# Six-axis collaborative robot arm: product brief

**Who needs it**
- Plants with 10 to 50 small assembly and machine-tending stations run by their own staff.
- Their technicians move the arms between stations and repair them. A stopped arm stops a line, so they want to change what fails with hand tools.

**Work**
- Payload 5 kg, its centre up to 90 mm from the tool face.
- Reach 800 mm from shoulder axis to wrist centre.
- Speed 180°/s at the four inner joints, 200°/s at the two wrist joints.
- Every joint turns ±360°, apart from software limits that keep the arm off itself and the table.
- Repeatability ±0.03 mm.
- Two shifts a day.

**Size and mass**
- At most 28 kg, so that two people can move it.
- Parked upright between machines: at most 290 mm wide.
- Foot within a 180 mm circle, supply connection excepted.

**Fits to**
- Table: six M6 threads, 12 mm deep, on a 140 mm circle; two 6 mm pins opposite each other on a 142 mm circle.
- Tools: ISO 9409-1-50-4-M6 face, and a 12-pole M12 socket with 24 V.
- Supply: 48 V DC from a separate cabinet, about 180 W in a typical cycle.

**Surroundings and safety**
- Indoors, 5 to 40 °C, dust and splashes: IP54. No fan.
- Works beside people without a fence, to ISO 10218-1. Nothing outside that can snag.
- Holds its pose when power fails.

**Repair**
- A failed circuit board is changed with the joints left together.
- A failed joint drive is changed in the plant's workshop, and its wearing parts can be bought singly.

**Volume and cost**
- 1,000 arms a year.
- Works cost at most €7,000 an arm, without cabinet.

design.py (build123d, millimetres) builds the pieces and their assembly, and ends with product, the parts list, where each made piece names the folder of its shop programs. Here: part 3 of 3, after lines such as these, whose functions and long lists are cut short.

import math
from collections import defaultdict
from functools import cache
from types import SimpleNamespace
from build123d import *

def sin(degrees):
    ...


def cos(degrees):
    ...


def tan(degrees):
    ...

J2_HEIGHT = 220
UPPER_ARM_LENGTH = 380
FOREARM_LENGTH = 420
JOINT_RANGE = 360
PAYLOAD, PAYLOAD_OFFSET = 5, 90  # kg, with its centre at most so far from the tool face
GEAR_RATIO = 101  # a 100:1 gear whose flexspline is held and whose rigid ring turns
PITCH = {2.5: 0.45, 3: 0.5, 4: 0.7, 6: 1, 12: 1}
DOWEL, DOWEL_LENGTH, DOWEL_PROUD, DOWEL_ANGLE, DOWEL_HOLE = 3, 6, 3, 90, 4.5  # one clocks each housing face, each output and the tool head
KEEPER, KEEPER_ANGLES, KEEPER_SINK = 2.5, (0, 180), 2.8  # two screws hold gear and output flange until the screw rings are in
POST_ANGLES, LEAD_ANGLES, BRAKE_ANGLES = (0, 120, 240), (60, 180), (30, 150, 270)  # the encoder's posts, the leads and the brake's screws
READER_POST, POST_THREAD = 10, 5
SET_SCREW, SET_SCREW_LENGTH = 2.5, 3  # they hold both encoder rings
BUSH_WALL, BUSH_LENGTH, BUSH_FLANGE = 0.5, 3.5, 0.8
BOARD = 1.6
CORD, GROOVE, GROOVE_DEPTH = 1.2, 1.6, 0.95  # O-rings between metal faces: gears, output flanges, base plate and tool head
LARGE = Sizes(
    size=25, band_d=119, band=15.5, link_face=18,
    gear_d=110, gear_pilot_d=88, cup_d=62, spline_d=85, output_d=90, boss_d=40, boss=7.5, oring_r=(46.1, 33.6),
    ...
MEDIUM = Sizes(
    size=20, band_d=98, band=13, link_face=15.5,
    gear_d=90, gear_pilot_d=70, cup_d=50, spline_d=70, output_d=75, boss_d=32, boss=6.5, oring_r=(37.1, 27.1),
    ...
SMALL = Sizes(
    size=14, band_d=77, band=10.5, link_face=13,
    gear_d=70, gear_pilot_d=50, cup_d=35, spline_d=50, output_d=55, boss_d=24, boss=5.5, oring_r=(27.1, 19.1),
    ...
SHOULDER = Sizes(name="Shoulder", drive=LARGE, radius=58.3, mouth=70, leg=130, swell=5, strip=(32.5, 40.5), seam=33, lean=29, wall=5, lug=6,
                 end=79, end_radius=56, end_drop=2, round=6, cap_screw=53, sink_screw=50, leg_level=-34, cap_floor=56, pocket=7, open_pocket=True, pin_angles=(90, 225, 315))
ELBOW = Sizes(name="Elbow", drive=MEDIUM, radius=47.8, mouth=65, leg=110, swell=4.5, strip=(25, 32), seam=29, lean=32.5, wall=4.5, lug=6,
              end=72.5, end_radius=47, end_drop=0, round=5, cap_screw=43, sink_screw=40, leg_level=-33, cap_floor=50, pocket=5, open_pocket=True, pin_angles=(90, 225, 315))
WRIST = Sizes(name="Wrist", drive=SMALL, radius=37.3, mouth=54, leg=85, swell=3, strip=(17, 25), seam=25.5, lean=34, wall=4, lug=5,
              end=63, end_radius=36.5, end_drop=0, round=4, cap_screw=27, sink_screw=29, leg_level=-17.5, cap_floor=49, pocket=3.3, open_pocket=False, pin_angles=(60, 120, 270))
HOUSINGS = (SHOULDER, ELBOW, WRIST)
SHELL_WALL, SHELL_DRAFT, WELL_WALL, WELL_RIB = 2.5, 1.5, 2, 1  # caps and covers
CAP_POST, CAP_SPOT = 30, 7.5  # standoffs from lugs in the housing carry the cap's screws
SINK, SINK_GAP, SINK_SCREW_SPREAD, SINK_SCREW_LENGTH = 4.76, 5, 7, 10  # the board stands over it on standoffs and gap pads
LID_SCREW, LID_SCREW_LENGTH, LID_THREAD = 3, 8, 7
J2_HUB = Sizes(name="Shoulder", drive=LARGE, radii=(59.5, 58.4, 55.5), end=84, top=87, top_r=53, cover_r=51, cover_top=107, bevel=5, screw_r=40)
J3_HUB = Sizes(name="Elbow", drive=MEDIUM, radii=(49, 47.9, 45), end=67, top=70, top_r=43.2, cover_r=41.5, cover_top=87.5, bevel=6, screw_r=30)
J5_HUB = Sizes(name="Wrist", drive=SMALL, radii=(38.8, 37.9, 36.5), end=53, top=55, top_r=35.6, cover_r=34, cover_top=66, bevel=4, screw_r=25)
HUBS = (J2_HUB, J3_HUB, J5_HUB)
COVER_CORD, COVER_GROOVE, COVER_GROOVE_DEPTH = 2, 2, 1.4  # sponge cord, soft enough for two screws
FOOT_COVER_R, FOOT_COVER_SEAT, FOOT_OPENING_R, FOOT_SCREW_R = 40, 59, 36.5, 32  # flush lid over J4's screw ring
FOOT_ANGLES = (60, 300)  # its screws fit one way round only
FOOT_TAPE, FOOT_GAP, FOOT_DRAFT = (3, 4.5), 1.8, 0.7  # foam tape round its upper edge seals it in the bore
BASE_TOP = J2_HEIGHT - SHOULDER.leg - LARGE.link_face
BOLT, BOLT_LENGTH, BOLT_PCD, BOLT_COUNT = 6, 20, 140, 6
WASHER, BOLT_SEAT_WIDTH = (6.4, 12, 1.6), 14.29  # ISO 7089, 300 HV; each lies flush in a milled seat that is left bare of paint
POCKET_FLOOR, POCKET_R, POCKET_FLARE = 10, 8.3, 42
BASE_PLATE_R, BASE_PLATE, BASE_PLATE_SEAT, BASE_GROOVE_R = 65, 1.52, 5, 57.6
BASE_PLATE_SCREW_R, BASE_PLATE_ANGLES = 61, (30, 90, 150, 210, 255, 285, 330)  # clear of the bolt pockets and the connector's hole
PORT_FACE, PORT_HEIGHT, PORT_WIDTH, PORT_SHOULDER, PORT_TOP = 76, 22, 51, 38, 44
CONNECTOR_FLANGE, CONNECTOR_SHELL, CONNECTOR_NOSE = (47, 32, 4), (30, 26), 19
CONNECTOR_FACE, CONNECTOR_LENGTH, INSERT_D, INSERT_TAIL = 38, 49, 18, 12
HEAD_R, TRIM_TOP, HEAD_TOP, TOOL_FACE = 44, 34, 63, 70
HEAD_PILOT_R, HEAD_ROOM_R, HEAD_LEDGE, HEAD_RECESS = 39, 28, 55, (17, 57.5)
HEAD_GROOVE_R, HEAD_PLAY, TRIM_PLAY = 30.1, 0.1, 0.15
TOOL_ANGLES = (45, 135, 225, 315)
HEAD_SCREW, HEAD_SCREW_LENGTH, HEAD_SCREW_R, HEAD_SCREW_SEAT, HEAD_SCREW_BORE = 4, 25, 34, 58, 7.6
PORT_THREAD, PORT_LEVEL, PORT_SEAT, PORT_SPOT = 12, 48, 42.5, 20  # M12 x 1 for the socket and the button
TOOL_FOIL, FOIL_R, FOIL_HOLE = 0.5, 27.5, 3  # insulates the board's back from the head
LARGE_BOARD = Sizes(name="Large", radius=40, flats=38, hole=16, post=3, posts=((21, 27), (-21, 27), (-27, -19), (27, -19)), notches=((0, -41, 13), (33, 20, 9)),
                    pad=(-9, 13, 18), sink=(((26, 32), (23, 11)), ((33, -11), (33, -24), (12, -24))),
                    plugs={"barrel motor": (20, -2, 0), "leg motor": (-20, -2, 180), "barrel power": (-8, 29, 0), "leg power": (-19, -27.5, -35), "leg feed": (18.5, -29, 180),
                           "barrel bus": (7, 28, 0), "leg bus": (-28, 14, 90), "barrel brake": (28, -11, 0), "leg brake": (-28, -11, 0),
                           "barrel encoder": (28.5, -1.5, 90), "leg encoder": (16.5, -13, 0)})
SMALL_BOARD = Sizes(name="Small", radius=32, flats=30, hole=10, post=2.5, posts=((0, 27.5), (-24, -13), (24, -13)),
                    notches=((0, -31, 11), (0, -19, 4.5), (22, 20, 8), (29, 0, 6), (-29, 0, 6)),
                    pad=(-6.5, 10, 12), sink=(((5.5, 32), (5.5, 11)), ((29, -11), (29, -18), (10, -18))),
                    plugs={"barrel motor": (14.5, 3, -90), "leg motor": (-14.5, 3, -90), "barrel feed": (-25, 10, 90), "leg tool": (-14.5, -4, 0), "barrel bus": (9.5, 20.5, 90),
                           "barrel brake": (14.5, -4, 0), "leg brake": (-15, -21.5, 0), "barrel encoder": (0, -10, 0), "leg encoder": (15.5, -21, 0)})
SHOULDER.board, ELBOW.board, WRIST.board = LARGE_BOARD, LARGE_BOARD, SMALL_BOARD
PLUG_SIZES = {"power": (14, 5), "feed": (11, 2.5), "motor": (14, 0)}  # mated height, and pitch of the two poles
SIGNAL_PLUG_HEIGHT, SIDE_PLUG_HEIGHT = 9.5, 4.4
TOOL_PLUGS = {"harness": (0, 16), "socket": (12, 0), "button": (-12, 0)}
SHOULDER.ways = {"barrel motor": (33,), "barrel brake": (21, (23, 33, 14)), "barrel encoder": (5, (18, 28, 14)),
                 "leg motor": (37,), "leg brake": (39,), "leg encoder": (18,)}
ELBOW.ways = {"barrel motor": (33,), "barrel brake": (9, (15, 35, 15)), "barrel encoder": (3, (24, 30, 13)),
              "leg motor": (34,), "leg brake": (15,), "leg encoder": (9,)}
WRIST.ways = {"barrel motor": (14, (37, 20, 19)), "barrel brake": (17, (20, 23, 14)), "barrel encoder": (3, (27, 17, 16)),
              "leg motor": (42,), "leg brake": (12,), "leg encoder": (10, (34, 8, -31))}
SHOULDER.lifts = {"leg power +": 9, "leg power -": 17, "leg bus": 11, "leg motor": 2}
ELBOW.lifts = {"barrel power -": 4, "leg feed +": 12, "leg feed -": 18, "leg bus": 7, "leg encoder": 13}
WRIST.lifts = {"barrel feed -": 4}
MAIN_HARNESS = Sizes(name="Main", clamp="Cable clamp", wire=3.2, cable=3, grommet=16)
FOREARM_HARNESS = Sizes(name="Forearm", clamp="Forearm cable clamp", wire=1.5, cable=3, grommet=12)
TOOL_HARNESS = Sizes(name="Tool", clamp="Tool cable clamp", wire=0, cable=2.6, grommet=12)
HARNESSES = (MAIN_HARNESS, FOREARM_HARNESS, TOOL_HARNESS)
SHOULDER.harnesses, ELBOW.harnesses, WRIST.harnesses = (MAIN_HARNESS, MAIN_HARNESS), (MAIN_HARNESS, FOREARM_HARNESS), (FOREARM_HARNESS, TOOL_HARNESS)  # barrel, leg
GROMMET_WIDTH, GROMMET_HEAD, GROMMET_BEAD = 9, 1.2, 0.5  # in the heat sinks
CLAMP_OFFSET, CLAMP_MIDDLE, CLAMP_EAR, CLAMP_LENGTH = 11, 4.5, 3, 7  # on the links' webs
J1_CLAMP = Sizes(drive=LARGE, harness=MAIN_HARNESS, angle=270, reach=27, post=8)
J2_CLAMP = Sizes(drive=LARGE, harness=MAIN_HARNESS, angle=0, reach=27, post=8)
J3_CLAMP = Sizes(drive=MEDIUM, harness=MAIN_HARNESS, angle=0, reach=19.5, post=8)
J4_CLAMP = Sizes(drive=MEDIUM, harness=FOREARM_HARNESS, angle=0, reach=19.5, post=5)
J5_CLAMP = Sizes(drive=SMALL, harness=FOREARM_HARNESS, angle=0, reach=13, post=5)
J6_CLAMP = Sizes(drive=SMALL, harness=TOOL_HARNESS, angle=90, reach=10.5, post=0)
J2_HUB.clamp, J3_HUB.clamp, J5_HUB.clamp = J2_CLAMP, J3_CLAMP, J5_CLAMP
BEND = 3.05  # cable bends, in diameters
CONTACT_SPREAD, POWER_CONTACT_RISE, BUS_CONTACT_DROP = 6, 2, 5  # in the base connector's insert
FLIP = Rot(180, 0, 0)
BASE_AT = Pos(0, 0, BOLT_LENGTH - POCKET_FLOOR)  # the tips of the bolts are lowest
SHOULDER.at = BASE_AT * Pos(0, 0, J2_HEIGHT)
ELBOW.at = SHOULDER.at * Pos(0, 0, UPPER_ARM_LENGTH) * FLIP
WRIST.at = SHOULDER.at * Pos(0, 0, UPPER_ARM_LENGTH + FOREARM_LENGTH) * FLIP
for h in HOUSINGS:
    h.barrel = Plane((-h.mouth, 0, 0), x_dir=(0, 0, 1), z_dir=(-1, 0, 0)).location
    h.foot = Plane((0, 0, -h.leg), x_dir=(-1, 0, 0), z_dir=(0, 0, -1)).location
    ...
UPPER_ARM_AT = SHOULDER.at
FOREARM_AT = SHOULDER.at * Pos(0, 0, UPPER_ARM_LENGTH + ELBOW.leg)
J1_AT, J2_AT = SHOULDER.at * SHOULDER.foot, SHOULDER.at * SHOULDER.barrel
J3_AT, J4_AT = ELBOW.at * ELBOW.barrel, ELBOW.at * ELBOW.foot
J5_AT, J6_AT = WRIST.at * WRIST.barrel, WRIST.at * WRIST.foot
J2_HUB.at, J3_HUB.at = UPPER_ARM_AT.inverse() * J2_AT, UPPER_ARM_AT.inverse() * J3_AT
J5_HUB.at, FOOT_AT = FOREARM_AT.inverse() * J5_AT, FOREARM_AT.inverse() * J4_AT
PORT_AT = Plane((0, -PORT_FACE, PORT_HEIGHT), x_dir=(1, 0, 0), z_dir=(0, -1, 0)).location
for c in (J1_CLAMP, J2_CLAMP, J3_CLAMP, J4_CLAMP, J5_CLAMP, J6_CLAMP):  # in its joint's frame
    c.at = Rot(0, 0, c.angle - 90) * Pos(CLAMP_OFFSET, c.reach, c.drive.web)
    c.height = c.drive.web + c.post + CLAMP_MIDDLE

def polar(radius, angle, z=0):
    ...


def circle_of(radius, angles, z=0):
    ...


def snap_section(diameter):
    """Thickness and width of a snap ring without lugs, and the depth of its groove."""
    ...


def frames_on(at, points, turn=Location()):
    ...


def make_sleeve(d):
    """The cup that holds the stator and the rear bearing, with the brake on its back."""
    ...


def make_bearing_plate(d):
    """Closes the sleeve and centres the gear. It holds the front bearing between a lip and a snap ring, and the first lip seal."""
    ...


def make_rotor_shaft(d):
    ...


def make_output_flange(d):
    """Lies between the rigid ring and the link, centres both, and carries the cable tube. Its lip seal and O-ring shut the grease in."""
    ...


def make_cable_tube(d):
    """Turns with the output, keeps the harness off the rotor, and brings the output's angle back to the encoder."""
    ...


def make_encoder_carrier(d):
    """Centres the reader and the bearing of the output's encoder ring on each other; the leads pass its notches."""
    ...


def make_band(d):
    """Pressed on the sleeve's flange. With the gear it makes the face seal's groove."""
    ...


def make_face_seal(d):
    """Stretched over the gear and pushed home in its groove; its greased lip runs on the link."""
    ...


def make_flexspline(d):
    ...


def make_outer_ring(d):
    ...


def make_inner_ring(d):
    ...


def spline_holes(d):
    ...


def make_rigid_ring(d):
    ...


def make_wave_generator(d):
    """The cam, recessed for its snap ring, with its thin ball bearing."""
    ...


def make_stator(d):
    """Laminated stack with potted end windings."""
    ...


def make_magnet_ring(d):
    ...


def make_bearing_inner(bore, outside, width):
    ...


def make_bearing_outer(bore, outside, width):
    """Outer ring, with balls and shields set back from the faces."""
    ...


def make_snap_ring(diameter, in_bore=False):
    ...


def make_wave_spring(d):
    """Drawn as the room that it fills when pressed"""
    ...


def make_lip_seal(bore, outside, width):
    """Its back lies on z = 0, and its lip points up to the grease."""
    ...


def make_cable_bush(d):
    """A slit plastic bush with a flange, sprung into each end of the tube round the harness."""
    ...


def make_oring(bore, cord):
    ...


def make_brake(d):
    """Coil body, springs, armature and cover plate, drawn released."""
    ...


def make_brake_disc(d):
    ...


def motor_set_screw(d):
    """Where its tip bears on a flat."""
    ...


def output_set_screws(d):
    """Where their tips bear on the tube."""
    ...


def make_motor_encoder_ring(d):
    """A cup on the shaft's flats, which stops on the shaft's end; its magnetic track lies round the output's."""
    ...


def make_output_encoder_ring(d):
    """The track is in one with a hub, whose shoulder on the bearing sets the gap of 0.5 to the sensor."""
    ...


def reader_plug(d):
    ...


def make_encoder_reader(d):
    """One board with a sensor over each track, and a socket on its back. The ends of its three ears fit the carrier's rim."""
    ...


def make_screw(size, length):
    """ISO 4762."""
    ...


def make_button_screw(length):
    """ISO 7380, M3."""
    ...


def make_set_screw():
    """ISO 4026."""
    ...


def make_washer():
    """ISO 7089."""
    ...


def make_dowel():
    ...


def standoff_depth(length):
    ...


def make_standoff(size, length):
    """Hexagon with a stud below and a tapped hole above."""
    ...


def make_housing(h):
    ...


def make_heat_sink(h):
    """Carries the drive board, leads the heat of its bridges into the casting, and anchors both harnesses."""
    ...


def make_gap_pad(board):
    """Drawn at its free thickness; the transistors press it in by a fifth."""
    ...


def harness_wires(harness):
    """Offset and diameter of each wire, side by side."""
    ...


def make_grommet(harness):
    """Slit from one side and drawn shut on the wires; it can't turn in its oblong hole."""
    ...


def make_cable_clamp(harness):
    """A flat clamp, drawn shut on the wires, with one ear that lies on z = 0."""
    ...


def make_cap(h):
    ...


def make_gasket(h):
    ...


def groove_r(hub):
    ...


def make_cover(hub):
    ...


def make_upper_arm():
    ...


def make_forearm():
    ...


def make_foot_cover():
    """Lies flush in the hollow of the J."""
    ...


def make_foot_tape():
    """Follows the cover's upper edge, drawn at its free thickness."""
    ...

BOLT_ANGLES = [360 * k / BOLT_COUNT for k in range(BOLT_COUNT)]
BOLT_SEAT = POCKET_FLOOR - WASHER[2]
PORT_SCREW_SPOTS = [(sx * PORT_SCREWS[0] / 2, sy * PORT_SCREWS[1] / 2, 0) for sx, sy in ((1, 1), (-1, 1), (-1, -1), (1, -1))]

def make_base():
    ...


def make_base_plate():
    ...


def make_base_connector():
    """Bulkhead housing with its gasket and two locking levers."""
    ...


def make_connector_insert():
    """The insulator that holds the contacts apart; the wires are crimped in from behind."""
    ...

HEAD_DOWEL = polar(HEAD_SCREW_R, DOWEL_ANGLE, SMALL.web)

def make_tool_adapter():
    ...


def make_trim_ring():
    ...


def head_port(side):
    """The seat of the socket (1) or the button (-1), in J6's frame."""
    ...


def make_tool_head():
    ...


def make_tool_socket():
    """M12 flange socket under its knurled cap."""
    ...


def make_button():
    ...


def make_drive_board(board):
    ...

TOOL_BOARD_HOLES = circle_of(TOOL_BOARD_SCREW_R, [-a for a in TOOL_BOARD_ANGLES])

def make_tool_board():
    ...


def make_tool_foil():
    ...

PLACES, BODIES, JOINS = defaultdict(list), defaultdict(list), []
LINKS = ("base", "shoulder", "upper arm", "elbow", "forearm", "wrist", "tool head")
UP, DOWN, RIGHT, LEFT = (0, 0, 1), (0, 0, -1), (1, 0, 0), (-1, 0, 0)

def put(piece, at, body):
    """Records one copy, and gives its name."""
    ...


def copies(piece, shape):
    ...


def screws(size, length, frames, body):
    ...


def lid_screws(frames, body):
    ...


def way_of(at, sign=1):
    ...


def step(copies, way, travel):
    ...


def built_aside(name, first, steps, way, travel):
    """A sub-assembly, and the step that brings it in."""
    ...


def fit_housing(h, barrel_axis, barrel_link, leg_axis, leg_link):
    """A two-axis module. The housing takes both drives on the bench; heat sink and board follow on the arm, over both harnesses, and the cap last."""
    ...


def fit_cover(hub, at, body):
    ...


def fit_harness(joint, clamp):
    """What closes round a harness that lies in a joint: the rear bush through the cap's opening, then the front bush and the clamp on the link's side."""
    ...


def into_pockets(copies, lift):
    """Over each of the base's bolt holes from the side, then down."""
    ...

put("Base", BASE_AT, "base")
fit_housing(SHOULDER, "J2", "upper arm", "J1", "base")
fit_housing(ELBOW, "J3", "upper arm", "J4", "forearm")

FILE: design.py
fit_housing(WRIST, "J5", "forearm", "J6", "tool head")
J1, J2, J3, J4, J5, J6 = JOINTS = SHOULDER.leg_joint, SHOULDER.barrel_joint, ELBOW.barrel_joint, ELBOW.leg_joint, WRIST.barrel_joint, WRIST.leg_joint
TOOL_FOIL_AT = J6_AT * Pos(0, 0, HEAD_LEDGE) * FLIP
TOOL_BOARD_AT = TOOL_FOIL_AT * Pos(0, 0, TOOL_FOIL)
BASE_PLATE_AT = BASE_AT * Pos(0, 0, BASE_PLATE_SEAT - BASE_PLATE)
WASHERS = [put("Base washer", BASE_AT * Pos(p), "base") for p in circle_of(BOLT_PCD / 2, BOLT_ANGLES, BOLT_SEAT)]
BOLTS = [put("Base bolt", BASE_AT * Pos(p), "base") for p in circle_of(BOLT_PCD / 2, BOLT_ANGLES, POCKET_FLOOR)]
HEAD_PIN = put("Dowel", J6_AT * Pos(HEAD_DOWEL) * Pos(0, 0, DOWEL_PROUD - DOWEL_LENGTH), "tool head")
JOINS += [[HEAD_PIN, "Tool adapter-1", "press"], ["Foot cover tape-1", "Foot cover-1", "glue"]]

# Every screw into metal, the socket and the button get thread locker, each sleeve's flange gets flange sealant on the housing, and the heat sinks get paste on their lugs
# A harness is drawn through the bare tubes, plug after plug, while the housings at both its ends are still open. Its slit bushes and clamps then close round it
# Once both harnesses hang out of a housing, their plugs pass the heat sink's empty windows, the slit grommets go in, and the board comes over them
ORDER = [
    {"put": ["Base-1"]},
    *built_aside("shoulder", SHOULDER.copy, SHOULDER.steps, UP, 60), J1.link_screws,
    # The first harness, with the connector's insert on its end, goes in at the base's port and up through J1
    step([put(name, BASE_AT * PORT_AT, "base") for name in ("Base connector", "Connector insert")], way_of(PORT_AT), 30),
    step(screws(LID_SCREW, 10, frames_on(BASE_AT * PORT_AT * Pos(0, 0, CONNECTOR_FLANGE[2]), PORT_SCREW_SPOTS), "base"), way_of(PORT_AT), 60),
    *fit_harness(J1, J1_CLAMP),
    step(put("Base O-ring", BASE_AT * Pos(0, 0, BASE_PLATE_SEAT + GROOVE_DEPTH / 2), "base"), DOWN, 20), step(put("Base plate", BASE_PLATE_AT, "base"), DOWN, 20),
    step([put("Button screw M3x8", at, "base") for at in frames_on(BASE_PLATE_AT, circle_of(BASE_PLATE_SCREW_R, BASE_PLATE_ANGLES), FLIP)], DOWN, 20),
    *into_pockets(WASHERS, WASHER[2] + 2), *into_pockets(BOLTS, BOLT_LENGTH + 2),
    step(put("Upper arm", UPPER_ARM_AT, "upper arm"), LEFT, 60), J2.link_screws,
    *built_aside("elbow", ELBOW.copy, ELBOW.steps, RIGHT, 60), J3.link_screws,
    # The second harness goes through J2, the upper arm and J3
    *fit_harness(J2, J2_CLAMP), *fit_harness(J3, J3_CLAMP), *SHOULDER.electrics,
    step(put("Forearm", FOREARM_AT, "forearm"), UP, 50), J4.link_screws,
    *built_aside("wrist", WRIST.copy, WRIST.steps, RIGHT, 50), J5.link_screws,
    # The third harness goes through J4, the forearm and J5
    *fit_harness(J4, J4_CLAMP), *fit_harness(J5, J5_CLAMP), *ELBOW.electrics,
    *built_aside("foot cover", put("Foot cover", FOREARM_AT, "forearm"), [step(put("Foot cover tape", FOREARM_AT, "forearm"), UP, 50)], UP, 60),
    step(lid_screws(frames_on(FOREARM_AT, circle_of(FOOT_SCREW_R, FOOT_ANGLES, FOOT_COVER_SEAT + SHELL_WALL)), "forearm"), UP, 30),
    step(put("Tool adapter", J6_AT, "tool head"), UP, 40), J6.link_screws,
    # The tool lead goes through J6
    *fit_harness(J6, J6_CLAMP), *WRIST.electrics,
    step(put("Trim ring", J6_AT, "tool head"), UP, 25), step(put("Tool head O-ring", J6_AT * Pos(0, 0, SMALL.web - GROOVE_DEPTH / 2), "tool head"), UP, 15),
    step(HEAD_PIN, UP, 15),
    *built_aside("tool head", put("Tool head", J6_AT, "tool head"), [
        step(put("Tool board foil", TOOL_FOIL_AT, "tool head"), DOWN, 35), step(put("Tool board", TOOL_BOARD_AT, "tool head"), DOWN, 35),
        step(screws(KEEPER, 6, frames_on(TOOL_BOARD_AT * Pos(0, 0, BOARD), TOOL_BOARD_HOLES), "tool head"), DOWN, 35),
        step(put("Tool socket", J6_AT * head_port(1), "tool head"), LEFT, 20), step(put("Button", J6_AT * head_port(-1), "tool head"), RIGHT, 20)], UP, 25),
    step(screws(HEAD_SCREW, HEAD_SCREW_LENGTH, frames_on(J6_AT, circle_of(HEAD_SCREW_R, TOOL_ANGLES, HEAD_SCREW_SEAT)), "tool head"), UP, 45),
    *fit_cover(J2_HUB, J2_AT, "upper arm"), *fit_cover(J3_HUB, J3_AT, "upper arm"), *fit_cover(J5_HUB, J5_AT, "forearm"),
    *SHOULDER.closing, *ELBOW.closing, *WRIST.closing]


# ================================================================ Cables
def cable(d, finish, corners):
    """A cable along straight runs between corners (body, point), bent round each at BEND diameters. A point on a straight run only changes the body."""
    spots = [Vector(p) for _, p in corners]
    through = [(corners[0][0], spots[0], (spots[1] - spots[0]).normalized())]
    for (body, _), before, here, after in zip(corners[1:], spots, spots[1:], spots[2:]):
        come, go = (here - before).normalized(), (after - here).normalized()
        lead = BEND * d * tan(come.get_angle(go) / 2)
        through += [(body, here - come * lead, come), (body, here + go * lead, go)] if lead > 0.01 else [(body, here, go)]
    through.append((corners[-1][0], spots[-1], (spots[-1] - spots[-2]).normalized()))
    return {"d": d, "finish": finish, "through": [[body, [round(v, 2) for v in p], [round(v, 4) for v in way]] for body, p, way in through]}


def on(body, at, points):
    return [(body, (at * Pos(p)).position) for p in points]


def loop_to_plug(h, d, plug, past, pole=0):
    """From where a cable passes the board, in a service loop under the cap down into its plug, or into one pole of a power plug."""
    board, (y, z, angle) = h.board_at.position.X + BOARD, h.board.plugs[plug]
    height, pitch = PLUG_SIZES.get(plug.split()[1], (SIGNAL_PLUG_HEIGHT, 0))
    top = board + height + BEND * d + 0.5 + h.lifts.get(plug + ("", " +", " -")[pole], 0)
    y, z = y + pole * pitch / 2 * cos(angle), z + pole * pitch / 2 * sin(angle)
    return on(h.name.lower(), h.at, [(top, *past), (top, y, z), (board, y, z)])


def barrel_harness(h, d, plug, side, pole):
    """From the front of the barrel's tube, through it, the heat sink's grommet and the board's middle, to a plug."""
    joint = h.barrel_joint
    return (on(joint.link, joint.at, [(0, side, h.drive.output - 8)]) + on(joint.housing, h.at, [(h.lug_face, side, 0)])
            + loop_to_plug(h, d, plug, (side, 0), pole))


def leg_harness(h, d, plug, side, pole):
    """From the front of the leg's tube, through it, the heat sink's lower grommet and the notch in the board's lower edge, to a plug."""
    joint = h.leg_joint
    return (on(joint.link, joint.at, [(0, side, h.drive.output - 8)]) + on(joint.housing, joint.at, [(0, side, h.drive.tube_end + 10)])
            + on(joint.housing, h.at, [(0, side, h.leg_level)]) + loop_to_plug(h, d, plug, (side, h.leg_level), pole))


def drive_leads(h):
    """Motor, brake and encoder leads of both drives in a housing, each by its corners up to where it passes the board."""
    d, body, (side, rear) = h.drive, h.name.lower(), LEAD_ANGLES
    winding, brake_r, runs = d.stack_foot - d.coil, d.brake_d / 2 - 2, []
    for end, frame, angle in (("barrel", h.barrel, side), ("leg", h.foot, rear)):
        for kind, size, finish, start in (("motor", d.motor_lead, "black rubber", polar(d.lead_r, angle, winding)),
                                          ("brake", 2, "orange plastic", polar(brake_r, angle + 15, d.brake_back)), ("encoder", 2, "grey plastic", reader_plug(d))):
            straight, *corners = h.ways[f"{end} {kind}"]
            way = on(body, h.at * frame, [start, (*start[:2], start[2] - straight)]) + on(body, h.at, corners)
            past = tuple((h.at.inverse() * Pos(way[-1][1])).position)[1:]
            runs.append(cable(size, finish, way + loop_to_plug(h, size, f"{end} {kind}", past)))
    return runs

def harness(finish, pole):
    """Base to shoulder, shoulder to elbow and elbow to wrist, for one power wire (pole 1 or -1) or for the control cable, which lies between them."""
    (side, a), (thin_side, c) = (harness_wires(kind)[1 - pole] for kind in (MAIN_HARNESS, FOREARM_HARNESS))
    kind, thin_kind = ("power", "feed") if pole else ("bus", "bus")
    x, z, tail = pole * CONTACT_SPREAD, PORT_HEIGHT + (POWER_CONTACT_RISE if pole else -BUS_CONTACT_DROP), INSERT_TAIL - PORT_FACE
    level = J2_HEIGHT - SHOULDER.leg - J1_CLAMP.height
    first = (on("base", BASE_AT, [(x, tail, z), (x, tail + 8, z), (side, -J1_CLAMP.reach - 10, level), (side, 0, level), (side, 0, BASE_TOP - 25)])
             + on("shoulder", BASE_AT, [(0.7 * side, 0.7 * side, BASE_TOP + 25)]) + leg_harness(SHOULDER, a, f"leg {kind}", side, pole)[1:])
    second = (barrel_harness(SHOULDER, a, f"barrel {kind}", side, pole)[::-1] + on("upper arm", UPPER_ARM_AT, [(x, side, z) for x, z in UPPER_ARM_RUN])
              + barrel_harness(ELBOW, a, f"barrel {kind}", -side, pole))
    third = (leg_harness(ELBOW, c, f"leg {thin_kind}", -thin_side, pole)[::-1] + on("forearm", FOREARM_AT, [(x, thin_side, z) for x, z in FOREARM_RUN])
             + barrel_harness(WRIST, c, f"barrel {thin_kind}", -thin_side, pole))
    return [cable(a, finish, first), cable(a, finish, second), cable(c, finish, third)]


def tool_leads():
    """The lead from the wrist's board, with a loop of slack between its clamp and its plug; the socket's lead and the button's two wires."""
    board, size, level = HEAD_LEDGE - TOOL_FOIL - BOARD, TOOL_HARNESS.cable, J6_CLAMP.height
    (plug_x, plug_y), wide, far = TOOL_PLUGS["harness"], 2 * BEND * size + 0.2, J6_CLAMP.reach + CLAMP_LENGTH / 2 + BEND * size
    mouth = board - SIDE_PLUG_HEIGHT / 2
    loop = [(0, -1.5, SMALL.output - 12), (0, -1.5, level), (0, far, level), (-wide, far, level), (-wide, 0, level), (-wide, -plug_y, mouth), (plug_x, -plug_y, mouth)]
    runs = [cable(size, "black rubber", leg_harness(WRIST, size, "leg tool", 0, 0)[:0:-1] + on("tool head", J6_AT, [(0, 0, 0), *loop]))]
    for side, name, d, y in ((1, "socket", 2.5, 0), (-1, "button", 1, 0.6), (-1, "button", 1, -0.6)):
        x = TOOL_PLUGS[name][0]
        runs.append(cable(d, "grey plastic", on("tool head", J6_AT, [(side * (PORT_SEAT - 10), y, PORT_LEVEL), (x + side * 5, y, PORT_LEVEL), (x, y, board)])))
    return runs


J2_RUN, J3_RUN, J5_RUN = -SHOULDER.mouth - J2_CLAMP.height, -ELBOW.mouth - J3_CLAMP.height, -WRIST.mouth - J5_CLAMP.height
UPPER_ARM_RUN = ((J2_RUN, 0), (J2_RUN, 90), (J3_RUN, 300), (J3_RUN, UPPER_ARM_LENGTH))
FOREARM_RUN = ((0, J4_CLAMP.height), (-27, J4_CLAMP.height), (-36, 54.5), (-54, 54.5), (-88, 110), (J5_RUN + 4, 200), (J5_RUN + 4, 281), (J5_RUN, 291),
               (J5_RUN, FOREARM_LENGTH - ELBOW.leg))
CABLES = [*harness("red plastic", 1), *harness("blue plastic", -1), *harness("violet plastic", 0), *[lead for h in HOUSINGS for lead in drive_leads(h)], *tool_leads()]


# ================================================================ Parts list
PAINT, CAP_BLACK, COVER_GREY, ANODISED = "#626365 paint", "#1c1c1e plastic", "#75777a plastic", "#838487 anodised aluminium"


def made(name, material, finish):
    return {name: {"folder": name.lower().replace(" ", "_"), "material": material, "finish": finish}}


def bought(name, what, material, finish, grams, **more):
    return {name: {"bought": what, "material": material, "finish": finish, "grams": round(grams, 1), **more}}


def thread(male, size, start, length):
    """A thread that runs down from start."""
    return {"male": male, "d": size, "pitch": PITCH[size], "from": list(start), "to": [start[0], start[1], start[2] - length]}


def thread_along(size, frame, length):
    """A tapped hole that runs down a frame's z, to its origin."""
    return {"male": False, "d": size, "pitch": PITCH[size], "from": [round(v, 3) for v in (frame * Pos(0, 0, length)).position], "to": [round(v, 3) for v in frame.position]}


def bearing_pieces(name, n, what, size):
    grams = 0.0052 * math.pi / 4 * (size[1] ** 2 - size[0] ** 2) * size[2]
    return bought(f"{name} inner ring {n}", what, "bearing steel 100Cr6", "steel", 0.35 * grams) | bought(f"{name} outer ring {n}", what, "bearing steel 100Cr6", "steel", 0.65 * grams)


def snap_piece(name, diameter, kind):
    thickness, width, _ = snap_section(diameter)
    return bought(name, f"snap ring for a {diameter} {kind}, {thickness} x {width}", "spring steel", "blackened steel", 0.022 * diameter * thickness * width, flexible=True)


def seal_piece(name, size):
    return bought(name, "radial shaft seal {} x {} x {} NBR".format(*size), "rubber NBR", "black rubber", 0.0012 * (size[1] ** 2 - size[0] ** 2) * size[2])


def oring_name(radius):
    return f"ORING {2 * radius - CORD:.0f}x{CORD}"


def drive_pieces(d):
    n, gear = d.size, f"strain wave gear unit size {d.size}, 100:1, hollow hat type with crossed roller bearing"
    motor = f"frameless servo motor {d.motor_d} x {d.stack}, 48 V {d.watts} W"
    brake = f"spring-applied brake {d.brake_d} x {d.brake}, 48 V, {d.brake_nm} Nm"
    tube_bearing = "deep groove ball bearing {}-2Z {} x {} x {}".format(d.tube_bearing_name, *d.tube_bearing)
    return {
        **made(f"Sleeve {n}", "aluminium 6061-T6", "aluminium"), **made(f"Bearing plate {n}", "aluminium 6061-T6", "aluminium"),
        **made(f"Rotor shaft {n}", "alloy steel 42CrMo4", "steel"), **made(f"Output flange {n}", "alloy steel 42CrMo4", "blackened steel"),
        **made(f"Cable tube {n}", "stainless steel 304", "stainless steel"), **made(f"Band {n}", "aluminium 6061-T6", ANODISED),
        **made(f"Face seal {n}", "rubber NBR", "black rubber"), **made(f"Encoder carrier {n}", "aluminium 6061-T6", "aluminium"),
        **bought(f"Flexspline {n}", gear, "alloy steel 42CrMo4", "steel", 0.1 * d.gear_grams),
        **bought(f"Gear outer ring {n}", gear, "bearing steel 100Cr6", "steel", 0.35 * d.gear_grams),
        **bought(f"Gear inner ring {n}", gear, "bearing steel 100Cr6", "steel", 0.27 * d.gear_grams),
        **bought(f"Rigid ring {n}", gear, "alloy steel 42CrMo4", "blackened steel", 0.18 * d.gear_grams, threads=[thread(False, size, at, d.spline - d.cam) for size, at in spline_holes(d)]),
        **bought(f"Wave generator {n}", gear, "bearing steel 100Cr6", "steel", 0.1 * d.gear_grams),
        **bought(f"Stator {n}", motor, "electrical steel M270-35A", "copper", 0.82 * d.motor_grams),
        **bought(f"Magnet ring {n}", motor, "steel C45", "blackened steel", 0.18 * d.motor_grams),
        **bearing_pieces("Bearing", n, d.bearing_name, d.bearing), **bearing_pieces("Tube bearing", n, tube_bearing, d.tube_bearing),
        **snap_piece(f"Seat snap ring {n}", d.bearing[1], "bore"), **snap_piece(f"Shaft snap ring {n}", d.bearing[0], "shaft"), **snap_piece(f"Cam snap ring {n}", d.shaft_end_d, "shaft"),
        **bought(f"Wave spring {n}", f"bearing preload wave spring for a {d.bearing[1]} bore, free height 2.5", "spring steel", "blackened steel", 1),
        **seal_piece(f"Lip seal {n}", d.seal), **seal_piece(f"Output lip seal {n}", d.nose_seal),
        **bought(f"Cable bush {n}", f"slit plastic bush with a flange, {d.tube[1] - 2 * BUSH_WALL:.0f} x {d.tube[1]}", "PA6", "dark grey plastic", 0.016 * d.tube[1]),
        f"Gear O-ring {n}": {"bought": oring_name(d.oring_r[0])}, f"Output O-ring {n}": {"bought": oring_name(d.oring_r[1])},
        **bought(f"Brake {n}", brake, "steel C45", "zinc steel", 0.9 * d.brake_grams,
                 threads=[thread(False, d.post, at, POST_THREAD + 1.5) for at in circle_of(d.post_pcd / 2, POST_ANGLES, d.brake_back + POST_THREAD + 1.5)]),
        **bought(f"Brake disc {n}", brake, "steel C45", "brown paint", 0.1 * d.brake_grams),
        **bought(f"Motor encoder ring {n}", f"magnetic encoder ring {d.encoder_d} on a hub, 17 bit", "aluminium 6061-T6", "dark grey paint", 0.01 * d.encoder_d ** 2,
                 threads=[thread_along(SET_SCREW, motor_set_screw(d), (d.encoder_d - d.brake_flats) / 2)]),
        **bought(f"Output encoder ring {n}", f"magnetic encoder ring {d.encoder_d - 8.5} on a hub, 20 bit", "stainless steel 430", "dark grey paint", 0.05 * d.tube_bearing[0] ** 2,
                 threads=[thread_along(SET_SCREW, tip, (d.tube_bearing[0] - d.tube_seat_d) / 2) for tip in output_set_screws(d)]),
        **bought(f"Encoder reader {n}", f"dual absolute encoder reading board for {d.encoder_d} rings, with a non-volatile turn counter, 3.3 V", "FR4", "green plastic", 0.2 * d.encoder_d)}


def fastener_pieces():
    pieces = {"Dowel": {"bought": f"ISO2338 {DOWEL}x{DOWEL_LENGTH}"}, "Button screw M3x8": {"bought": "ISO7380 M3x8"}, "Set screw": {"bought": f"ISO4026 M{SET_SCREW}x{SET_SCREW_LENGTH}"},
              **bought("Sealing screw", f"socket head sealing screw M{LID_SCREW}x{LID_SCREW_LENGTH}, O-ring under the head", "stainless steel 304", "stainless steel", 0.8,
                       threads=[thread(True, LID_SCREW, (0, 0, 0), LID_SCREW_LENGTH)]),
              "Base washer": {"bought": f"ISO7089 M{BOLT}"},
              "Base bolt": {"bought": f"ISO4762 M{BOLT}x{BOLT_LENGTH}", "hosted": True}}  # the tapped holes are the table's; the arm is no part of a larger machine
    for name in PLACES:
        kind, _, size = name.partition(" M")
        if kind == "Screw":
            pieces[name] = {"bought": f"ISO4762 M{size}"}
        elif kind == "Standoff":
            d, length = map(float, size.split("x"))
            metal = ("free-cutting steel 11SMnPb30", "zinc steel") if length == CAP_POST else ("brass C360", "brass")  # the caps' posts take knocks
            pieces |= bought(name, f"hexagon standoff M{size}, male and female", *metal, 0.018 * d * d * length,
                             threads=[thread(True, d, (0, 0, 0), POST_THREAD), thread(False, d, (0, 0, length), standoff_depth(length))])
    return pieces


def outer_pieces():
    pieces = {}
    for name in ("Base", "Shoulder housing", "Upper arm", "Elbow housing", "Forearm", "Wrist housing"):
        pieces |= made(name, "aluminium A356", PAINT)  # heat treated to T6
    for h, hub in zip(HOUSINGS, HUBS):
        pieces |= made(f"{h.name} cap", "PC-ABS", CAP_BLACK) | made(f"{h.name} gasket", "foam", "black rubber") | made(f"{hub.name} link cover", "PC-ABS", COVER_GREY)
        pieces |= made(f"{h.name} heat sink", "aluminium 5052-H32", "aluminium")
        pieces |= bought(f"{hub.name} cover O-ring", f"ring of closed-cell EPDM sponge cord {2 * groove_r(hub) - COVER_CORD} x {COVER_CORD}", "foam", "black rubber", 0.01 * groove_r(hub))
    for board in (LARGE_BOARD, SMALL_BOARD):
        length, width = board.pad[1] - board.pad[0], board.pad[2]
        pieces |= bought(f"{board.name} gap pad", f"self-adhesive thermal gap pad {length} x {width} x {SINK_GAP}, 5 W/mK, insulating", "silicone", "pink plastic", 0.003 * length * width * SINK_GAP)
    for harness in HARNESSES:
        size = f"{2 * harness.wire + harness.cable} x {max(harness.wire, harness.cable)}"
        pieces |= bought(harness.clamp, f"cable clamp {size} for an M3 screw", "PA6", "white plastic", 0.8)
        pieces |= bought(f"{harness.name} grommet", f"slit strain relief grommet for cables {size}, hole {harness.grommet} x {GROMMET_WIDTH}", "rubber EPDM", "black rubber", 0.06 * harness.grommet)
    port = [thread(True, PORT_THREAD, (0, 0, 0), 10)]
    connector = "bulkhead connector with gasket and locking levers, 48 V 40 A power and 8 signal contacts, IP65"
    return {
        **pieces, **made("Foot cover", "PC-ABS", COVER_GREY), **made("Base plate", "aluminium 5052-H32", "aluminium"),
        **bought("Foot cover tape", f"closed-cell EPDM foam tape {FOOT_TAPE[0]} x {FOOT_TAPE[1]}, self-adhesive", "foam", "black rubber", 0.4),
        "Base O-ring": {"bought": oring_name(BASE_GROOVE_R)}, "Tool head O-ring": {"bought": oring_name(HEAD_GROOVE_R)}, **made("Tool board foil", "PET", "white plastic"),
        **made("Tool adapter", "aluminium 6061-T6", ANODISED), **made("Tool head", "aluminium 6061-T6", ANODISED), **made("Trim ring", "acetal (POM)", "black plastic"),
        **made("Large drive board", "FR4", "green plastic"), **made("Small drive board", "FR4", "green plastic"), **made("Tool board", "FR4", "green plastic"),
        **bought("Base connector", connector, "zinc", "black paint", 105), **bought("Connector insert", connector, "PA6", "#4a4d57 plastic", 25),
        **bought("Tool socket", "M12 flange socket, 12 poles, 30 V 1.5 A, with cap", "brass C360", "black paint", 22, threads=port),
        **bought("Button", "push button 12 mm, momentary, 24 V 0.1 A, IP65", "stainless steel 303", "black paint", 8, threads=port)}


def axis_of(joint):
    """A joint turns its outer link; every axis points up or to the left."""
    inner, outer = sorted((joint.housing, joint.link), key=LINKS.index)
    return {"name": joint.axis, "type": "hinge", "on": inner, "moves": outer, "at": list(joint.at.position),
            "axis": [abs(v) if k else v for k, v in enumerate(way_of(joint.at))], "range": [-JOINT_RANGE, JOINT_RANGE]}


def rotor_of(joint):
    return {"name": joint.rotor, "type": "hinge", "on": joint.housing, "moves": joint.rotor, "at": list(joint.at.position), "axis": axis_of(joint)["axis"]}


def gearing_of(joint):
    """The joint moves either the rigid ring or, with the housing, the flexspline."""
    flexspline, _, _, rigid_ring, wave_generator = joint.gear
    sign, moved = (1, rigid_ring) if axis_of(joint)["moves"] == joint.link else (-1, flexspline)
    return {"follows": joint.rotor, "drive": joint.axis, "ratio": sign * GEAR_RATIO, "between": [wave_generator, moved], "unit": True}


if __name__ == "__main__":
    assembly = Compound(children=[
        *copies("Base", make_base()),  # Base
        *copies("Shoulder housing", make_housing(SHOULDER)),  # Shoulder housing
        *copies("Shoulder heat sink", make_heat_sink(SHOULDER)),  # Shoulder heat sink
        *copies("Large drive board", make_drive_board(LARGE_BOARD)),  # Large drive board
        *copies("Large gap pad", make_gap_pad(LARGE_BOARD)),  # Large gap pad
        *copies("Shoulder gasket", make_gasket(SHOULDER)),  # Shoulder gasket
        *copies("Shoulder cap", make_cap(SHOULDER)),  # Shoulder cap
        *copies("Elbow housing", make_housing(ELBOW)),  # Elbow housing
        *copies("Elbow heat sink", make_heat_sink(ELBOW)),  # Elbow heat sink
        *copies("Elbow gasket", make_gasket(ELBOW)),  # Elbow gasket
        *copies("Elbow cap", make_cap(ELBOW)),  # Elbow cap
        *copies("Wrist housing", make_housing(WRIST)),  # Wrist housing
        *copies("Wrist heat sink", make_heat_sink(WRIST)),  # Wrist heat sink
        *copies("Small drive board", make_drive_board(SMALL_BOARD)),  # Small drive board
        *copies("Small gap pad", make_gap_pad(SMALL_BOARD)),  # Small gap pad
        *copies("Wrist gasket", make_gasket(WRIST)),  # Wrist gasket
        *copies("Wrist cap", make_cap(WRIST)),  # Wrist cap
        *copies("Base connector", make_base_connector()),  # Base connector
        *copies("Connector insert", make_connector_insert()),  # Connector insert
        *copies("Cable clamp", make_cable_clamp(MAIN_HARNESS)),  # Cable clamp
        *copies("Main grommet", make_grommet(MAIN_HARNESS)),  # Main grommet
        *copies("Forearm cable clamp", make_cable_clamp(FOREARM_HARNESS)),  # Forearm cable clamp
        *copies("Forearm grommet", make_grommet(FOREARM_HARNESS)),  # Forearm grommet
        *copies("Tool cable clamp", make_cable_clamp(TOOL_HARNESS)),  # Tool cable clamp
        *copies("Tool grommet", make_grommet(TOOL_HARNESS)),  # Tool grommet
        *copies("Base O-ring", make_oring(2 * BASE_GROOVE_R - CORD, CORD)),  # Base O-ring
        *copies("Base plate", make_base_plate()),  # Base plate
        *copies("Upper arm", make_upper_arm()),  # Upper arm
        *copies("Forearm", make_forearm()),  # Forearm
        *copies("Foot cover", make_foot_cover()),  # Foot cover
        *copies("Foot cover tape", make_foot_tape()),  # Foot cover tape
        *copies("Tool adapter", make_tool_adapter()),  # Tool adapter
        *copies("Trim ring", make_trim_ring()),  # Trim ring
        *copies("Tool head O-ring", make_oring(2 * HEAD_GROOVE_R - CORD, CORD)),  # Tool head O-ring
        *copies("Tool head", make_tool_head()),  # Tool head
        *copies("Tool board foil", make_tool_foil()),  # Tool board foil
        *copies("Tool board", make_tool_board()),  # Tool board
        *copies("Tool socket", make_tool_socket()),  # Tool socket
        *copies("Button", make_button()),  # Button
        *copies("Shoulder cover O-ring", make_oring(2 * groove_r(J2_HUB) - COVER_CORD, COVER_CORD)),  # Shoulder cover O-ring
        *copies("Shoulder link cover", make_cover(J2_HUB)),  # Shoulder link cover
        *copies("Elbow cover O-ring", make_oring(2 * groove_r(J3_HUB) - COVER_CORD, COVER_CORD)),  # Elbow cover O-ring
        *copies("Elbow link cover", make_cover(J3_HUB)),  # Elbow link cover
        *copies("Wrist cover O-ring", make_oring(2 * groove_r(J5_HUB) - COVER_CORD, COVER_CORD)),  # Wrist cover O-ring
        *copies("Wrist link cover", make_cover(J5_HUB)),  # Wrist link cover
        *copies("Sleeve 25", make_sleeve(LARGE)),  # Sleeve 25
        *copies("Stator 25", make_stator(LARGE)),  # Stator 25
        *copies("Wave spring 25", make_wave_spring(LARGE)),  # Wave spring 25
        *copies("Rotor shaft 25", make_rotor_shaft(LARGE)),  # Rotor shaft 25
        *copies("Magnet ring 25", make_magnet_ring(LARGE)),  # Magnet ring 25
        *copies("Bearing inner ring 25", make_bearing_inner(*LARGE.bearing)),  # Bearing inner ring 25
        *copies("Bearing outer ring 25", make_bearing_outer(*LARGE.bearing)),  # Bearing outer ring 25
        *copies("Bearing plate 25", make_bearing_plate(LARGE)),  # Bearing plate 25
        *copies("Seat snap ring 25", make_snap_ring(LARGE.bearing[1], in_bore=True)),  # Seat snap ring 25
        *copies("Shaft snap ring 25", make_snap_ring(LARGE.bearing[0])),  # Shaft snap ring 25
        *copies("Lip seal 25", make_lip_seal(*LARGE.seal)),  # Lip seal 25
        *copies("Gear O-ring 25", make_oring(2 * LARGE.oring_r[0] - CORD, CORD)),  # Gear O-ring 25
        *copies("Flexspline 25", make_flexspline(LARGE)),  # Flexspline 25
        *copies("Gear outer ring 25", make_outer_ring(LARGE)),  # Gear outer ring 25
        *copies("Gear inner ring 25", make_inner_ring(LARGE)),  # Gear inner ring 25
        *copies("Rigid ring 25", make_rigid_ring(LARGE)),  # Rigid ring 25
        *copies("Wave generator 25", make_wave_generator(LARGE)),  # Wave generator 25
        *copies("Cam snap ring 25", make_snap_ring(LARGE.shaft_end_d)),  # Cam snap ring 25
        *copies("Output flange 25", make_output_flange(LARGE)),  # Output flange 25
        *copies("Output lip seal 25", make_lip_seal(*LARGE.nose_seal)),  # Output lip seal 25
        *copies("Output O-ring 25", make_oring(2 * LARGE.oring_r[1] - CORD, CORD)),  # Output O-ring 25
        *copies("Cable tube 25", make_cable_tube(LARGE)),  # Cable tube 25
        *copies("Cable bush 25", make_cable_bush(LARGE)),  # Cable bush 25
        *copies("Brake 25", make_brake(LARGE)),  # Brake 25
        *copies("Brake disc 25", make_brake_disc(LARGE)),  # Brake disc 25
        *copies("Motor encoder ring 25", make_motor_encoder_ring(LARGE)),  # Motor encoder ring 25
        *copies("Output encoder ring 25", make_output_encoder_ring(LARGE)),  # Output encoder ring 25
        *copies("Encoder reader 25", make_encoder_reader(LARGE)),  # Encoder reader 25
        *copies("Encoder carrier 25", make_encoder_carrier(LARGE)),  # Encoder carrier 25
        *copies("Tube bearing inner ring 25", make_bearing_inner(*LARGE.tube_bearing)),  # Tube bearing inner ring 25
        *copies("Tube bearing outer ring 25", make_bearing_outer(*LARGE.tube_bearing)),  # Tube bearing outer ring 25
        *copies("Band 25", make_band(LARGE)),  # Band 25
        *copies("Face seal 25", make_face_seal(LARGE)),  # Face seal 25
        *copies("Sleeve 20", make_sleeve(MEDIUM)),  # Sleeve 20
        *copies("Stator 20", make_stator(MEDIUM)),  # Stator 20
        *copies("Wave spring 20", make_wave_spring(MEDIUM)),  # Wave spring 20
        *copies("Rotor shaft 20", make_rotor_shaft(MEDIUM)),  # Rotor shaft 20
        *copies("Magnet ring 20", make_magnet_ring(MEDIUM)),  # Magnet ring 20
        *copies("Bearing inner ring 20", make_bearing_inner(*MEDIUM.bearing)),  # Bearing inner ring 20
        *copies("Bearing outer ring 20", make_bearing_outer(*MEDIUM.bearing)),  # Bearing outer ring 20
        *copies("Bearing plate 20", make_bearing_plate(MEDIUM)),  # Bearing plate 20
        *copies("Seat snap ring 20", make_snap_ring(MEDIUM.bearing[1], in_bore=True)),  # Seat snap ring 20
        *copies("Shaft snap ring 20", make_snap_ring(MEDIUM.bearing[0])),  # Shaft snap ring 20
        *copies("Lip seal 20", make_lip_seal(*MEDIUM.seal)),  # Lip seal 20
        *copies("Gear O-ring 20", make_oring(2 * MEDIUM.oring_r[0] - CORD, CORD)),  # Gear O-ring 20
        *copies("Flexspline 20", make_flexspline(MEDIUM)),  # Flexspline 20
        *copies("Gear outer ring 20", make_outer_ring(MEDIUM)),  # Gear outer ring 20
        *copies("Gear inner ring 20", make_inner_ring(MEDIUM)),  # Gear inner ring 20
        *copies("Rigid ring 20", make_rigid_ring(MEDIUM)),  # Rigid ring 20
        *copies("Wave generator 20", make_wave_generator(MEDIUM)),  # Wave generator 20
        *copies("Cam snap ring 20", make_snap_ring(MEDIUM.shaft_end_d)),  # Cam snap ring 20
        *copies("Output flange 20", make_output_flange(MEDIUM)),  # Output flange 20
        *copies("Output lip seal 20", make_lip_seal(*MEDIUM.nose_seal)),  # Output lip seal 20
        *copies("Output O-ring 20", make_oring(2 * MEDIUM.oring_r[1] - CORD, CORD)),  # Output O-ring 20
        *copies("Cable tube 20", make_cable_tube(MEDIUM)),  # Cable tube 20
        *copies("Cable bush 20", make_cable_bush(MEDIUM)),  # Cable bush 20
        *copies("Brake 20", make_brake(MEDIUM)),  # Brake 20
        *copies("Brake disc 20", make_brake_disc(MEDIUM)),  # Brake disc 20
        *copies("Motor encoder ring 20", make_motor_encoder_ring(MEDIUM)),  # Motor encoder ring 20
        *copies("Output encoder ring 20", make_output_encoder_ring(MEDIUM)),  # Output encoder ring 20
        *copies("Encoder reader 20", make_encoder_reader(MEDIUM)),  # Encoder reader 20
        *copies("Encoder carrier 20", make_encoder_carrier(MEDIUM)),  # Encoder carrier 20
        *copies("Tube bearing inner ring 20", make_bearing_inner(*MEDIUM.tube_bearing)),  # Tube bearing inner ring 20
        *copies("Tube bearing outer ring 20", make_bearing_outer(*MEDIUM.tube_bearing)),  # Tube bearing outer ring 20
        *copies("Band 20", make_band(MEDIUM)),  # Band 20
        *copies("Face seal 20", make_face_seal(MEDIUM)),  # Face seal 20
        *copies("Sleeve 14", make_sleeve(SMALL)),  # Sleeve 14
        *copies("Stator 14", make_stator(SMALL)),  # Stator 14
        *copies("Wave spring 14", make_wave_spring(SMALL)),  # Wave spring 14
        *copies("Rotor shaft 14", make_rotor_shaft(SMALL)),  # Rotor shaft 14
        *copies("Magnet ring 14", make_magnet_ring(SMALL)),  # Magnet ring 14
        *copies("Bearing inner ring 14", make_bearing_inner(*SMALL.bearing)),  # Bearing inner ring 14
        *copies("Bearing outer ring 14", make_bearing_outer(*SMALL.bearing)),  # Bearing outer ring 14
        *copies("Bearing plate 14", make_bearing_plate(SMALL)),  # Bearing plate 14
        *copies("Seat snap ring 14", make_snap_ring(SMALL.bearing[1], in_bore=True)),  # Seat snap ring 14
        *copies("Shaft snap ring 14", make_snap_ring(SMALL.bearing[0])),  # Shaft snap ring 14
        *copies("Lip seal 14", make_lip_seal(*SMALL.seal)),  # Lip seal 14
        *copies("Gear O-ring 14", make_oring(2 * SMALL.oring_r[0] - CORD, CORD)),  # Gear O-ring 14
        *copies("Flexspline 14", make_flexspline(SMALL)),  # Flexspline 14
        *copies("Gear outer ring 14", make_outer_ring(SMALL)),  # Gear outer ring 14
        *copies("Gear inner ring 14", make_inner_ring(SMALL)),  # Gear inner ring 14
        *copies("Rigid ring 14", make_rigid_ring(SMALL)),  # Rigid ring 14
        *copies("Wave generator 14", make_wave_generator(SMALL)),  # Wave generator 14
        *copies("Cam snap ring 14", make_snap_ring(SMALL.shaft_end_d)),  # Cam snap ring 14
        *copies("Output flange 14", make_output_flange(SMALL)),  # Output flange 14
        *copies("Output lip seal 14", make_lip_seal(*SMALL.nose_seal)),  # Output lip seal 14
        *copies("Output O-ring 14", make_oring(2 * SMALL.oring_r[1] - CORD, CORD)),  # Output O-ring 14
        *copies("Cable tube 14", make_cable_tube(SMALL)),  # Cable tube 14
        *copies("Cable bush 14", make_cable_bush(SMALL)),  # Cable bush 14
        *copies("Brake 14", make_brake(SMALL)),  # Brake 14
        *copies("Brake disc 14", make_brake_disc(SMALL)),  # Brake disc 14
        *copies("Motor encoder ring 14", make_motor_encoder_ring(SMALL)),  # Motor encoder ring 14
        *copies("Output encoder ring 14", make_output_encoder_ring(SMALL)),  # Output encoder ring 14
        *copies("Encoder reader 14", make_encoder_reader(SMALL)),  # Encoder reader 14
        *copies("Encoder carrier 14", make_encoder_carrier(SMALL)),  # Encoder carrier 14
        *copies("Tube bearing inner ring 14", make_bearing_inner(*SMALL.tube_bearing)),  # Tube bearing inner ring 14
        *copies("Tube bearing outer ring 14", make_bearing_outer(*SMALL.tube_bearing)),  # Tube bearing outer ring 14
        *copies("Band 14", make_band(SMALL)),  # Band 14
        *copies("Face seal 14", make_face_seal(SMALL)),  # Face seal 14
        *copies("Base bolt", make_screw(BOLT, BOLT_LENGTH)),  # Base bolt
        *copies("Base washer", make_washer()),  # Base washer
        *copies("Button screw M3x8", make_button_screw(8)),  # Button screw M3x8
        *copies("Sealing screw", make_screw(LID_SCREW, LID_SCREW_LENGTH)),  # Sealing screw
        *copies("Dowel", make_dowel()),  # Dowel
        *copies("Set screw", make_set_screw()),  # Set screw
        *copies("Screw M2.5x5", make_screw(2.5, 5)),  # Screw M2.5x5
        *copies("Screw M2.5x6", make_screw(2.5, 6)),  # Screw M2.5x6
        *copies("Screw M2.5x8", make_screw(2.5, 8)),  # Screw M2.5x8
        *copies("Screw M2.5x12", make_screw(2.5, 12)),  # Screw M2.5x12
        *copies("Screw M2.5x16", make_screw(2.5, 16)),  # Screw M2.5x16
        *copies("Screw M2.5x20", make_screw(2.5, 20)),  # Screw M2.5x20
        *copies("Screw M2.5x25", make_screw(2.5, 25)),  # Screw M2.5x25
        *copies("Screw M3x5", make_screw(3, 5)),  # Screw M3x5
        *copies("Screw M3x6", make_screw(3, 6)),  # Screw M3x6
        *copies("Screw M3x8", make_screw(3, 8)),  # Screw M3x8
        *copies("Screw M3x10", make_screw(3, 10)),  # Screw M3x10
        *copies("Screw M3x12", make_screw(3, 12)),  # Screw M3x12
        *copies("Screw M3x16", make_screw(3, 16)),  # Screw M3x16
        *copies("Screw M3x20", make_screw(3, 20)),  # Screw M3x20
        *copies("Screw M3x25", make_screw(3, 25)),  # Screw M3x25
        *copies("Screw M3x30", make_screw(3, 30)),  # Screw M3x30
        *copies("Screw M4x25", make_screw(4, 25)),  # Screw M4x25
        *copies("Screw M4x35", make_screw(4, 35)),  # Screw M4x35
        *copies("Standoff M2.5x5", make_standoff(2.5, 5)),  # Standoff M2.5x5
        *copies("Standoff M2.5x10", make_standoff(2.5, 10)),  # Standoff M2.5x10
        *copies("Standoff M3x5", make_standoff(3, 5)),  # Standoff M3x5
        *copies("Standoff M3x8", make_standoff(3, 8)),  # Standoff M3x8
        *copies("Standoff M3x10", make_standoff(3, 10)),  # Standoff M3x10
        *copies("Standoff M3x30", make_standoff(3, 30)),  # Standoff M3x30
    ])

    product = {
        "name": "Six-axis collaborative arm, 5 kg, 800 mm",
        "yearly": 1000,
        "pieces": outer_pieces() | drive_pieces(LARGE) | drive_pieces(MEDIUM) | drive_pieces(SMALL) | fastener_pieces(),
        "bodies": dict(BODIES),
        "joins": JOINS,
        # Each drive and its harness allow the whole range; the controller keeps J2 and J3 off the table and the arm off itself
        "joints": [axis_of(j) for j in JOINTS] + [rotor_of(j) for j in JOINTS],
        "couples": [gearing_of(j) for j in JOINTS],
        "drives": [{"joint": j.axis, "by": [j.stator, j.magnets], "rated": j.drive.rated, "peak": j.drive.peak, "speed": j.drive.speed, "brake": True} for j in JOINTS],
        # "rated" is the gears' permissible average torque. Stretched level with the payload at its offset, J2 holds 117 Nm and J5 13.8 Nm
        "tools": [{"on": "Tool head-1", "at": list((J6_AT * Pos(0, 0, TOOL_FACE)).position), "payload_kg": PAYLOAD}],

        # Rails. Four 48 V lines come from the cabinet, with one return; no mains enters the arm
        #   Power, 4 A typical, behind two contactors and a 15 A fuse: the bridges only. The cabinet's dump resistor lies on the arm's side of the contactors and holds it under 51 V
        #     Base connector -> red and blue wires (2.5 mm2) -> XT30 plugs (15 A, 30 A peak) of the shoulder and elbow boards
        #     -> 5 A fuse on the elbow board -> Nano-Fit plugs (6.5 A) and 0.5 mm2 wires in the forearm -> wrist board
        #   Control, 0.6 A, fused at 1 A and never cut by a stop: logic, encoders and tool. Violet cable, eight-pole plugs
        #     3.3 V, 0.5 A: step-down converter on each drive board, for controller, monitor, bus transceiver, current amplifiers and encoders
        #     The black tool lead, behind a 0.75 A fuse on the wrist board -> two step-down converters on the tool board: 3.3 V for its logic, and 24 V,
        #     which reaches the tool socket through a switch that ramps it up, limits it to 0.8 A and cuts off a short
        #   Stop line A, 0.6 A, fused at 1 A, from one channel of the safety relay: all six brake coils, and through a diode and a reservoir the 12 V of each board's gate drivers
        #   Stop line B, 2 mA, from the other channel: on each board it holds on a transistor in the brake coils' return
        #     Each stop line is a screened core of the violet cable, with its screen on ground at the end nearer the base, and has a ground pin on both sides in every plug.
        #     The relay drops A and B in turn for 0.5 ms every second and reads them back, so a short to the other or to the control line stops the arm
        # Each drive board serves two axes. Barrel, then leg: shoulder J2 and J1, elbow J3 and J4, wrist J5 and J6
        #   Motor: a three-phase bridge of 100 V transistors with gate resistors and a thermistor, on a gap pad over the heat sink; MR30 plug (30 A peak), black lead.
        #     Rated and peak 12 and 20 A at J1 and J2, 6.5 and 11 A at J3 and J4 (4 milliohms a transistor), 2.5 and 5 A at J5 and J6 (12 milliohms)
        #   Brake: a 48 V coil from stop line A through three transistors in a row: the controller's, the monitor's and stop line B's. Each is tried in turn by a short pulse.
        #     A 38 V clamp across the coil lets it close in 20 to 40 ms. Two-pole plug, orange lead
        #   Encoders: the controller reads the motor's and the monitor the output's, each on its own clock and data lines; six-pole plug, grey lead from the reading board.
        #     This counts the joint's turns, and keeps the count in its own memory while the arm is switched off and the brakes hold it
        #   Monitor: a second processor that checks speed, place and torque for itself, by currents and the gear's wind-up. It can shut the brakes and reset the controller,
        #     and the cabinet drops both stop lines if its signed message fails to come
        #   Commands: CAN on the violet cables from the base connector to the three drive boards, then in the tool lead; it ends in 120 ohms on the tool board.
        # Whatever twists in a joint is loose cores in a braided sleeve, between a grommet in the heat sink and a clamp on the link. The control cable and the tool lead are each drawn as one cable
        # Tool socket (24 V, three clamped inputs, three self-protected outputs of 0.3 A each, two clamped analogue inputs) and hand-guiding button: grey leads to the tool board
        # Stop, category 1: at the button on the pendant the motors brake the arm, and after 0.5 s at most the relay cuts both stop lines; at a fault it cuts them at once.
        #   Either line alone shuts all six brakes. The motors hold the arm meanwhile: the gate drivers' reservoirs last 0.1 s, and then the contactors open. The gripper and the encoders stay on
        # To free a person, a key switch in the cabinet feeds both stop lines with the contactors open, and the pendant releases one brake at a time
        "cables": CABLES,
        "order": ORDER,
        "show": [{"move": {"J1": 60, "J2": 25, "J3": 75, "J5": 80}, "seconds": 1.5},
                 {"move": {"J2": 45, "J3": 80, "J5": 55, "J6": 180}, "seconds": 1},
                 {"move": {"J1": -10, "J2": 10, "J3": 70, "J4": 60, "J5": 70, "J6": 0}, "seconds": 1.2},
                 {"move": {"J1": -80, "J2": 45, "J3": 80, "J4": 0, "J5": 55, "J6": -200}, "seconds": 1.2},
                 {"move": {"J1": 0, "J2": 0, "J3": 0, "J5": 0, "J6": 0}, "seconds": 1.5}],
        "stands": False,
        "mounted": ["Base-1", *BOLTS],
        "carries": [{"on": ["Tool head-1"], "newtons": round(9.81 * PAYLOAD)}],
        "spec": {"grams": 25000, "volts": 48, "watts": 180, "ip": 54, "size": [259, None, 1185], "mates": [["Tool head-1", "PCD 50"], ["Base-1", "PCD 140"]],
                 "loads": [{"joint": j.axis, "newton_metres": j.drive.peak} for j in JOINTS]
                 + [{"on": "Tool head-1", "newtons": round(9.81 * PAYLOAD), "way": [0, 1, 0], "at": list((J6_AT * Pos(0, 0, TOOL_FACE + PAYLOAD_OFFSET)).position)}]},
    }
